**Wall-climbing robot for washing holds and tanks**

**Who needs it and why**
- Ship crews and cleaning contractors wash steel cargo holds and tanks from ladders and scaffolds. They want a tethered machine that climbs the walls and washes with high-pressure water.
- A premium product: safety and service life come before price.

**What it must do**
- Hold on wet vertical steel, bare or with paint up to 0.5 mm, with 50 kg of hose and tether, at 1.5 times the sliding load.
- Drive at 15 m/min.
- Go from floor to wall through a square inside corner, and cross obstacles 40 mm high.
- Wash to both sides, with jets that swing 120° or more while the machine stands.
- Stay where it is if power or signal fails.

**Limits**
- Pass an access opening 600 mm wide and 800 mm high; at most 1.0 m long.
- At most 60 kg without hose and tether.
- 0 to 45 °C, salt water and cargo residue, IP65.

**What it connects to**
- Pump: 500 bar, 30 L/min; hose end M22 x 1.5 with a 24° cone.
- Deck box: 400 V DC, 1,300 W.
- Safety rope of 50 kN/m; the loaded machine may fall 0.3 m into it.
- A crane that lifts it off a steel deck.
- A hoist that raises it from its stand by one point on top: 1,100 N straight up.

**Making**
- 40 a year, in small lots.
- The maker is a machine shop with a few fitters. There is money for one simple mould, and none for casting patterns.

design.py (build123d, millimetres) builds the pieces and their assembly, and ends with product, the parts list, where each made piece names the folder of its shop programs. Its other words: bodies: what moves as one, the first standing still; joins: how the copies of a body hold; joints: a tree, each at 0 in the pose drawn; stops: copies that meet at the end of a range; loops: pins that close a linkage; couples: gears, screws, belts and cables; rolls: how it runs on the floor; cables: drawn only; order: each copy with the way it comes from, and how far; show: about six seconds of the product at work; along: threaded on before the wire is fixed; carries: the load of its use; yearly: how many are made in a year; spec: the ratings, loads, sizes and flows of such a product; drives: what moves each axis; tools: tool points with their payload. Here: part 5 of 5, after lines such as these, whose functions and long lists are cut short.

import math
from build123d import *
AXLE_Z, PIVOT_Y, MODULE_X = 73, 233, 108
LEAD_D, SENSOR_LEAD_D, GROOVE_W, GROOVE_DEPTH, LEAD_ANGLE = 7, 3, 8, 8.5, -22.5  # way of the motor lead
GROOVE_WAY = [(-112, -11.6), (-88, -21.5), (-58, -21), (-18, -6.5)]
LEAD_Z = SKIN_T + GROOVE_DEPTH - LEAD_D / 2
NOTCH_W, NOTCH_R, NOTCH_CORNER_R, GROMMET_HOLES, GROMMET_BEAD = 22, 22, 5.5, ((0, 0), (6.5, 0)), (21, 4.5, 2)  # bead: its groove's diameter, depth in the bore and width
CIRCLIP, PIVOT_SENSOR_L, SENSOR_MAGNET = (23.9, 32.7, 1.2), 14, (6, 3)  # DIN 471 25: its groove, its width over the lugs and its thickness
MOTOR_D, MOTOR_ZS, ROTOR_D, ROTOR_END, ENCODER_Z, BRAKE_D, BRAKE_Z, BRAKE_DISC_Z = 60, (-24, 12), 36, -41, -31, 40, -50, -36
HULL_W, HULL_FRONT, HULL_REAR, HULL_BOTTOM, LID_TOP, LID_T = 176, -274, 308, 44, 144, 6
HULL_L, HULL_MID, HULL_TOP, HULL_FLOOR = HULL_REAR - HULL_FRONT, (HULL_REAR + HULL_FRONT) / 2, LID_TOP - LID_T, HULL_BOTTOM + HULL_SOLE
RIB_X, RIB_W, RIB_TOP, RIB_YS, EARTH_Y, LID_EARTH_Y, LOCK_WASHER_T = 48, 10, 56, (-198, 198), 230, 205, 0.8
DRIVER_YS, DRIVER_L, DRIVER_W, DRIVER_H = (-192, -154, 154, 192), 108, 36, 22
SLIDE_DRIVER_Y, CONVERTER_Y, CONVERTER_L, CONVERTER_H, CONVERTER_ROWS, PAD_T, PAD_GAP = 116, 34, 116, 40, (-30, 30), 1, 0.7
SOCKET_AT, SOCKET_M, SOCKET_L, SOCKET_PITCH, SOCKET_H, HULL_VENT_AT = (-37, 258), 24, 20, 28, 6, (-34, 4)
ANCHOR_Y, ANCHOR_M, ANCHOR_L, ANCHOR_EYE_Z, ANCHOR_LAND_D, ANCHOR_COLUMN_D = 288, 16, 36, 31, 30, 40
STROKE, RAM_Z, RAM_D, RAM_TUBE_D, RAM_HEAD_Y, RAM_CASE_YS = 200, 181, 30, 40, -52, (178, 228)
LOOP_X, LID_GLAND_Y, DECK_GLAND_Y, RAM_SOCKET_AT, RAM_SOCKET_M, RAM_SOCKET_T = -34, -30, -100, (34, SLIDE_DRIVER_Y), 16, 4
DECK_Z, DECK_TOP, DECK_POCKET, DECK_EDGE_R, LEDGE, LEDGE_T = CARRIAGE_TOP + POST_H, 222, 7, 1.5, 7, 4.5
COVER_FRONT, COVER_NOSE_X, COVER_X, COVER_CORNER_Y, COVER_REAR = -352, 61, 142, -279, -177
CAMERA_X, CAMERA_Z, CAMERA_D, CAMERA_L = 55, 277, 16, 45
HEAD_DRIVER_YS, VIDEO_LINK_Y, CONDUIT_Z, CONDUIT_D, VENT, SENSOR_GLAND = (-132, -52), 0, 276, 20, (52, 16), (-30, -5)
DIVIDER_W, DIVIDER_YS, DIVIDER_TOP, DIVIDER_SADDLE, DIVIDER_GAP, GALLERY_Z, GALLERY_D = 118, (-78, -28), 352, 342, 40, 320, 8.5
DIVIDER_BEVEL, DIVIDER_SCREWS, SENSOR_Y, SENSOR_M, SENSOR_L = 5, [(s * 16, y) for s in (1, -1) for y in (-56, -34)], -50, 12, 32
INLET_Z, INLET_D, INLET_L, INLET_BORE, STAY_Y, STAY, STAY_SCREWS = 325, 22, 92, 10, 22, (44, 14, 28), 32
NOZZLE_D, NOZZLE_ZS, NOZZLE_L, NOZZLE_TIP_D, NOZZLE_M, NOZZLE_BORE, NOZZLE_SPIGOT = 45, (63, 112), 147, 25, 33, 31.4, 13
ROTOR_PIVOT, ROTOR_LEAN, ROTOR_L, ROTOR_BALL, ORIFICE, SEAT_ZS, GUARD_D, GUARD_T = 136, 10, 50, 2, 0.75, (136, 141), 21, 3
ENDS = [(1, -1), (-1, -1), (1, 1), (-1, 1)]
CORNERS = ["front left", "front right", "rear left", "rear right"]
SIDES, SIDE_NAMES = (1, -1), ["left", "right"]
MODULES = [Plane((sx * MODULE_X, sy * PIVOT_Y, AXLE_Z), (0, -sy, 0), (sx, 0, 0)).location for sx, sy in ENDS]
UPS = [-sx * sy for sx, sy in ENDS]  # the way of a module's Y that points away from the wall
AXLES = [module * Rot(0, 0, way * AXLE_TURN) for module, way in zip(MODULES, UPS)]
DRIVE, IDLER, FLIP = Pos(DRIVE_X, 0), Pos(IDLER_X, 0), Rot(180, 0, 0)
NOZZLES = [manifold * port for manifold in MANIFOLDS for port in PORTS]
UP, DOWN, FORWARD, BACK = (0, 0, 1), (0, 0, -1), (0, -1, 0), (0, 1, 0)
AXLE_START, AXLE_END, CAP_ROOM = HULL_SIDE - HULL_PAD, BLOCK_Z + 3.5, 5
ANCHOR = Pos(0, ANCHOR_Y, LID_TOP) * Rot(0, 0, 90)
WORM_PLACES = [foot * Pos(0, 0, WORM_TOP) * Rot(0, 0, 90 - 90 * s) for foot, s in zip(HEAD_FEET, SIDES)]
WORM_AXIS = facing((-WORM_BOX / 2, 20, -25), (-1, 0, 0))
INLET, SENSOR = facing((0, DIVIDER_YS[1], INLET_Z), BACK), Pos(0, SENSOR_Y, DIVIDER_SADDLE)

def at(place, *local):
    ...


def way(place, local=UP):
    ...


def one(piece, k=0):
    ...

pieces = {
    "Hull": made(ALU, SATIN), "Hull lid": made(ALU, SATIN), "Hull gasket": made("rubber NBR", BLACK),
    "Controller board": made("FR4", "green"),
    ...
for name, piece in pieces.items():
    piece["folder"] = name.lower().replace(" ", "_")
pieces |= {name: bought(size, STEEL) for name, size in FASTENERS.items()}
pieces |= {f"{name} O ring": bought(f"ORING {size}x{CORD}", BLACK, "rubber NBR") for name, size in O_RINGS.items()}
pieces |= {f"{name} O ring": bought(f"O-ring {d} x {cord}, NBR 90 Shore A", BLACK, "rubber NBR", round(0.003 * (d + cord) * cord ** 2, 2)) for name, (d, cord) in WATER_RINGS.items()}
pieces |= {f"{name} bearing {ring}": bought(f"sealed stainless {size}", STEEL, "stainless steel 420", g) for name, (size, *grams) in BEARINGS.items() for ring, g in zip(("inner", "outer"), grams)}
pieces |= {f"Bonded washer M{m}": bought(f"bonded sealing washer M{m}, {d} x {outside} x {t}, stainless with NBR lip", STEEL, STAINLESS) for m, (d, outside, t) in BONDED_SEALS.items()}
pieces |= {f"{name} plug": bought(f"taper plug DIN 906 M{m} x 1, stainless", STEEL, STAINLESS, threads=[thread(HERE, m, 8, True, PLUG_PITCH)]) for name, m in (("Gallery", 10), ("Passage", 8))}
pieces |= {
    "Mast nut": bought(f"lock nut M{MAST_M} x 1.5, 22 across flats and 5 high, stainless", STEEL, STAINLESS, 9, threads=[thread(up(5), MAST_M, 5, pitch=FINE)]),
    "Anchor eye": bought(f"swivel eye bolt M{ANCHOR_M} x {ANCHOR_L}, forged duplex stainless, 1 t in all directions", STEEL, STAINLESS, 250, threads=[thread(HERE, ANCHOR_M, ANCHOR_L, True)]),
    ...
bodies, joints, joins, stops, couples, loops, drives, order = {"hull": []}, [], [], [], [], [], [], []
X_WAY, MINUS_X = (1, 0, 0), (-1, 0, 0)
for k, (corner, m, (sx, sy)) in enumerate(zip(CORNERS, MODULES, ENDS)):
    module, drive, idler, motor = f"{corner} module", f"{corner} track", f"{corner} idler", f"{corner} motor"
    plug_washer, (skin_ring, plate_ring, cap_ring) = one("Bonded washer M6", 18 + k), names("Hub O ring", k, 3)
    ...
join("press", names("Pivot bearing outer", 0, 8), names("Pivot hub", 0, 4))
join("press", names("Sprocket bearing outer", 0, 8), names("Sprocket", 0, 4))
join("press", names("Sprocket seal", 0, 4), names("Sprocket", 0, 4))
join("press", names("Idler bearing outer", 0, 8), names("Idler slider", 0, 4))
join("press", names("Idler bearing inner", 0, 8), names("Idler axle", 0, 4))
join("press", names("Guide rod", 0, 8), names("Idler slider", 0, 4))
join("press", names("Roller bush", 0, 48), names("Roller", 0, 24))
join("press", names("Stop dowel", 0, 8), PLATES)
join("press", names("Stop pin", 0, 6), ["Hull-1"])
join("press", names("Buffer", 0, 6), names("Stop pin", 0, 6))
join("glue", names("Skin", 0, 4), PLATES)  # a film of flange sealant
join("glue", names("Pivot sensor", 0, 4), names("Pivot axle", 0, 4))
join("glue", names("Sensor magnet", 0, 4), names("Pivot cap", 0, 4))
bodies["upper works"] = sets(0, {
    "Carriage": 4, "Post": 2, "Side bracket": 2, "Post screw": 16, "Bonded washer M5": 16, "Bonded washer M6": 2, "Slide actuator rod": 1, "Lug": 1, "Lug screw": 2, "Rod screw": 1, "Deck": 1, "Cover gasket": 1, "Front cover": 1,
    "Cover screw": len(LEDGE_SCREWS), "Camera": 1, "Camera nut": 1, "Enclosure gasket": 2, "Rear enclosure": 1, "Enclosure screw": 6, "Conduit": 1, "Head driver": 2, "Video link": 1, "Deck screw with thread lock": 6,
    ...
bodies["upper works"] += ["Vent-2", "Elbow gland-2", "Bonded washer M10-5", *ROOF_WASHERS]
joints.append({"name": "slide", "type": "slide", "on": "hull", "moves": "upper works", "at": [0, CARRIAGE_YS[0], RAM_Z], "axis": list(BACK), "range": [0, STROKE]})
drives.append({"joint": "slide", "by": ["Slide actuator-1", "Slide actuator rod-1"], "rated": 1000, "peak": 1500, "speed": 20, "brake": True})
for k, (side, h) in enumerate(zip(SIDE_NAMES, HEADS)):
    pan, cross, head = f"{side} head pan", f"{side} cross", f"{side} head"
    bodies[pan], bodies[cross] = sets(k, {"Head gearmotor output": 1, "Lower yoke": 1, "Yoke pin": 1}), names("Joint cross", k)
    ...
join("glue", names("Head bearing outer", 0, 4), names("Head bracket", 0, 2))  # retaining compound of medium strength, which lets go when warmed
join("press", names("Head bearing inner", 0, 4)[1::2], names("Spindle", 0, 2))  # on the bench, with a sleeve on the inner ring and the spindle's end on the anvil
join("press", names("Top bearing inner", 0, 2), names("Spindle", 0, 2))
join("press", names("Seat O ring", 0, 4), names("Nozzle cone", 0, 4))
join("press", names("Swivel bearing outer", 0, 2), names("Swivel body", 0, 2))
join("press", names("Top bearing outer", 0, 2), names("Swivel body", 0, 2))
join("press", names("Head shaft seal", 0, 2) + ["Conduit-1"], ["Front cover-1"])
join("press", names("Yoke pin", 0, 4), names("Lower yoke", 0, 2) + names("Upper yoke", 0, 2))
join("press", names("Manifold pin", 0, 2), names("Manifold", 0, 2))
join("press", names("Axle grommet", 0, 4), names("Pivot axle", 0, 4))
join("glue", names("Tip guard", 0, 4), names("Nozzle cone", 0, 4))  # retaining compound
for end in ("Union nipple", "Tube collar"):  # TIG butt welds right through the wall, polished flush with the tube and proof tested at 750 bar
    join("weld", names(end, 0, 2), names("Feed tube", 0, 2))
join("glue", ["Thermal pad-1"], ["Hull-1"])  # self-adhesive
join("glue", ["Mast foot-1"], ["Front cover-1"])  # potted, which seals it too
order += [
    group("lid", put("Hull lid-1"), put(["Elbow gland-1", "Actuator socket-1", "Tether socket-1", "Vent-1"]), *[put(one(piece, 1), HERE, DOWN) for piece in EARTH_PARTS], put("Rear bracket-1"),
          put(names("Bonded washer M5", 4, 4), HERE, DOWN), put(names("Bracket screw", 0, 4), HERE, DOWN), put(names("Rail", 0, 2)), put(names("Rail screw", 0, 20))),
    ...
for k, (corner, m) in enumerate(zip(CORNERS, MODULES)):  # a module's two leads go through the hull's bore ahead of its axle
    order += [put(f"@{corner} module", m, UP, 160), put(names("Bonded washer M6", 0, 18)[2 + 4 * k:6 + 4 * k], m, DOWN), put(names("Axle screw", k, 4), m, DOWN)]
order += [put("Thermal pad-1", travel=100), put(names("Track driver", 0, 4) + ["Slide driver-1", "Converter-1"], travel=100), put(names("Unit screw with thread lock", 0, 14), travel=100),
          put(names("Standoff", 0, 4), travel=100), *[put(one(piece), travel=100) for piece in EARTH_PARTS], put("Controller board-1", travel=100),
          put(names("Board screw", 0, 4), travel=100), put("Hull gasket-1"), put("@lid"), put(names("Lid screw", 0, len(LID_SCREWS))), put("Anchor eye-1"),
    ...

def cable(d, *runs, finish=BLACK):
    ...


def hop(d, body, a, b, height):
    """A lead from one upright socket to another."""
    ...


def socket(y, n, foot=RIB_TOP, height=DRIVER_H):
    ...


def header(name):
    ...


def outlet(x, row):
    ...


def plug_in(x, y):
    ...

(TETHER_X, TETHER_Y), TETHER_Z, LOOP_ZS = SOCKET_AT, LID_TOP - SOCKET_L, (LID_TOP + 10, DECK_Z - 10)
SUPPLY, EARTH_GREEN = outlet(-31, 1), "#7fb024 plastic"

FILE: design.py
cables = [
    cable(6, ("hull", (TETHER_X - 4, TETHER_Y, TETHER_Z), (TETHER_X - 4, TETHER_Y, 96), (SUPPLY[0], 215, 96), (SUPPLY[0], 135, 96), (SUPPLY[0], 100, 124), (*SUPPLY[:2], 124), SUPPLY)),
    cable(4, ("hull", (TETHER_X + 4, TETHER_Y, TETHER_Z), (TETHER_X + 4, TETHER_Y, 104), (13, 235, 104), (13, 135, 104), (13, 105, 132), (*header("tether")[:2], 132), header("tether"))),
    cable(3, ("hull", (TETHER_X, TETHER_Y + 6, TETHER_Z), (TETHER_X, TETHER_Y + 6, 85), (0, TETHER_Y + 6, RIB_TOP + 2), (0, EARTH_Y + 13, RIB_TOP + 2)), finish=EARTH_GREEN),
    cable(3, ("hull", (TETHER_X, TETHER_Y - 6, TETHER_Z), (TETHER_X, TETHER_Y - 6, 112), (0, TETHER_Y - 6, 112), (0, TETHER_Y - 6, HULL_TOP - 2), (0, LID_EARTH_Y + 13, HULL_TOP - 2)), finish=EARTH_GREEN),
    hop(4, "hull", outlet(-22, 0), header("supply"), 120), hop(4, "hull", outlet(-20, 1), plug_in(-20, SLIDE_DRIVER_Y), 116),
    *[hop(6, "hull", outlet(x, y > 0), plug_in(x, y), 124) for x, y in zip((6, -6, -6, 6), DRIVER_YS)],
    hop(3, "hull", header("front bus"), plug_in(22, DRIVER_YS[1]), 98), hop(3, "hull", header("rear bus"), plug_in(-38, SLIDE_DRIVER_Y), 113),
    *[hop(3, "hull", plug_in(x, a), plug_in(x, b), 96) for x, a, b in ((30, DRIVER_YS[1], DRIVER_YS[0]), (22, SLIDE_DRIVER_Y, DRIVER_YS[2]), (30, DRIVER_YS[2], DRIVER_YS[3]))],
    cable(5, ("hull", plug_in(*RAM_SOCKET_AT), (*RAM_SOCKET_AT, HULL_TOP - 2))),
    cable(5, ("hull", (*RAM_SOCKET_AT, LID_TOP + RAM_SOCKET_T + 18), (*RAM_SOCKET_AT, RAM_Z + 12), *[(RAM_SOCKET_AT[0] - 9, y, RAM_Z + 12) for y in (RAM_CASE_YS[0] - 25, RAM_CASE_YS[0])]),
          finish="#d8dadd plastic"),
    cable(6.5, ("hull", header("upper works"), (LOOP_X, header("upper works")[1], 85), (LOOP_X, LID_GLAND_Y, 115), (LOOP_X, LID_GLAND_Y, LID_TOP - 6))),
    cable(6.5, ("hull", (LOOP_X, LID_GLAND_Y - 18, LOOP_ZS[0]), (LOOP_X, DECK_GLAND_Y - 10, LOOP_ZS[0])),
          ("upper works", (LOOP_X, DECK_GLAND_Y - 130, LOOP_ZS[0]), (LOOP_X, DECK_GLAND_Y - 155, LOOP_ZS[0]), (LOOP_X, DECK_GLAND_Y - 155, LOOP_ZS[1]), (LOOP_X, DECK_GLAND_Y - 18, LOOP_ZS[1]))),
    hop(5, "upper works", (LOOP_X, DECK_GLAND_Y, DECK_Z + 6), socket(HEAD_DRIVER_YS[1], -1.2, DECK_TOP), 272),
    hop(4, "upper works", socket(HEAD_DRIVER_YS[1], 1.25, DECK_TOP), socket(HEAD_DRIVER_YS[0], 1.25, DECK_TOP), 266),
    hop(3, "upper works", socket(HEAD_DRIVER_YS[1], -0.75, DECK_TOP), socket(VIDEO_LINK_Y, -0.75, DECK_TOP), 264),
    hop(3, "upper works", (0, SENSOR_Y, DIVIDER_SADDLE + SENSOR_L), (*SENSOR_GLAND, DECK_TOP + DRIVER_H + SOCKET_H), DIVIDER_SADDLE + SENSOR_L + 11),
    cable(3, ("upper works", socket(VIDEO_LINK_Y, 1, DECK_TOP), (SOCKET_PITCH, VIDEO_LINK_Y, CONDUIT_Z + 5), (SOCKET_PITCH, -100, CONDUIT_Z + 5), (0, -150, CONDUIT_Z + 5), (0, -188, CONDUIT_Z + 5),
              (0, -196, 250), (CAMERA_X - 15, -270, 250), (CAMERA_X, -288, CAMERA_Z), (CAMERA_X, COVER_FRONT + CAMERA_L, CAMERA_Z)))]
for s, y, place in zip(SIDES, HEAD_DRIVER_YS, WORM_PLACES):
    x, z, end = 3.5 * s, CONDUIT_Z - 2, (place * WORM_AXIS * Pos(0, 0, 34)).position - Vector(0, 0, 21)
    cables.append(cable(4, ("upper works", socket(y, x / SOCKET_PITCH, DECK_TOP), (x, y, z), (x, COVER_REAR - 18, z), (x, COVER_REAR - 18, 240), (end.X, end.Y - 6 * (s > 0), 240), (end.X, end.Y - 6 * (s > 0), end.Z + (s > 0)))))
# A motor lead is a torsion cable, and is plugged in untwisted at the middle of its pivot's swing. It lies free in a loop across the hull, 360 long from groove to plug, and twists 180 degrees a metre at most.
for corner, m, axle, up_way, (sx, sy), y in zip(CORNERS, MODULES, AXLES, UPS, ENDS, (DRIVER_YS[0], DRIVER_YS[1], DRIVER_YS[3], DRIVER_YS[2])):
    sensor_lead, start = (axle * Pos(*GROMMET_HOLES[1])).position, (DRIVE * Rot(0, 0, LEAD_ANGLE) * Pos(MOTOR_D / 2, 0)).position
    loop_y, loop_z = sy * (PIVOT_Y + 9 * sx), 123.5 + 4.5 * sx
    cables += [cable(LEAD_D, ("hull", plug_in(20 * sx, y), (20 * sx, y, loop_z), (20 * sx, loop_y, loop_z), (-53 * sx, loop_y, loop_z), (-53 * sx, loop_y, AXLE_Z), (12 * sx, loop_y, AXLE_Z),
                              (46 * sx, sy * PIVOT_Y, AXLE_Z), at(m, 0, 0, AXLE_START + 12)),
                     (f"{corner} module", at(m, 0, 0, AXLE_START + 16), at(m, 0, 0, LEAD_Z), *[at(m, gx, up_way * gy, LEAD_Z) for gx, gy in [*GROOVE_WAY[-2:0:-1], (start.X, start.Y)]])),
               cable(SENSOR_LEAD_D, ("hull", plug_in(37 * sx, y), (37 * sx, y, 100), (61 * sx, sy * 210, 100), (61 * sx, sensor_lead.Y, 100), (61 * sx, sensor_lead.Y, sensor_lead.Z),
                                     at(axle, *GROMMET_HOLES[1], AXLE_END - PIVOT_SENSOR_L)))]


def scene(roll, slide, left, right, turns):
    return {"move": {"roll": roll, "slide": slide, "left head pan": left, "right head pan": right, **{f"jet spin {n + 1}": 360 * turns for n in range(4)}}, "seconds": 1.5}


PAYLOAD_KG, WATER_BAR, JET_NEWTONS, HANG_ANGLE = 50, 500, 40, 27  # the payload is mostly hose and tether; the robot hangs nose up from the mast
FALL_NEWTONS, CRANE_NEWTONS = 7200, 8500  # the laden robot drops 0.3 m into a rope of 50 kN/m; the crane lifts the robot and all its magnets off bare steel at once
product = {
    "name": "Tracked magnetic tank cleaning robot", "yearly": 40, "pieces": pieces, "bodies": bodies, "joins": joins, "joints": joints, "stops": stops, "couples": couples, "loops": loops,
    "drives": drives, "cables": cables, "order": order,
    "rolls": {"along": list(FORWARD), "wheels": [[f"{corner} track", one("Sprocket", k)] for k, corner in enumerate(CORNERS)]},
    "tools": [{"on": "Anchor eye-1", "at": at(ANCHOR, 0, 0, ANCHOR_EYE_Z), "payload_kg": PAYLOAD_KG},
              *[{"on": one("Nozzle cone", n), "at": at(NOZZLES[n], 0, 0, NOZZLE_L), "payload_kg": 0} for n in (0, 2)]],
    "carries": [{"on": ["Hull lid-1"], "newtons": 10 * PAYLOAD_KG}],
    "show": [scene(200, 0, 45, -35, 2), scene(400, 0, -35, 45, 4), scene(400, STROKE, 0, 0, 4), scene(250, 0, 0, 0, 4), scene(100, 0, 40, 40, 6)],
    "spec": {
        "size": [890, None, None], "grams": 60000,
        "volts": 400, "watts": 1300, "ip": 65, "use": "vehicle, outdoor, wet", "celsius": [0, 45],
        "loads": [{"on": "Mast sleeve-1", "newtons": 1100, "way": list(UP)}, {"on": "Anchor eye-1", "newtons": FALL_NEWTONS, "way": list(BACK)},
                  {"on": "Mast sleeve-1", "newtons": 680, "way": way(Rot(HANG_ANGLE, 0, 0))}, {"on": "Anchor eye-1", "newtons": CRANE_NEWTONS, "way": list(UP)},
                  {"on": "Water inlet-1", "newtons": 10 * PAYLOAD_KG, "way": list(X_WAY)},
                  *[{"on": one("Nozzle cone", n), "newtons": JET_NEWTONS, "way": way(nozzle, DOWN)} for n, nozzle in enumerate(NOZZLES)],
                  *[{"in": one(piece), "bar": WATER_BAR} for piece in ("Divider", "Feed tube", "Swivel body", "Nozzle body")]],
        "flows": [{"of": "water", "bar": WATER_BAR, "in": at(INLET, 0, 0, INLET_L - 2), "out": at(nozzle, 0, 0, NOZZLE_L - GUARD_T), "bore": ORIFICE} for nozzle in NOZZLES]}}
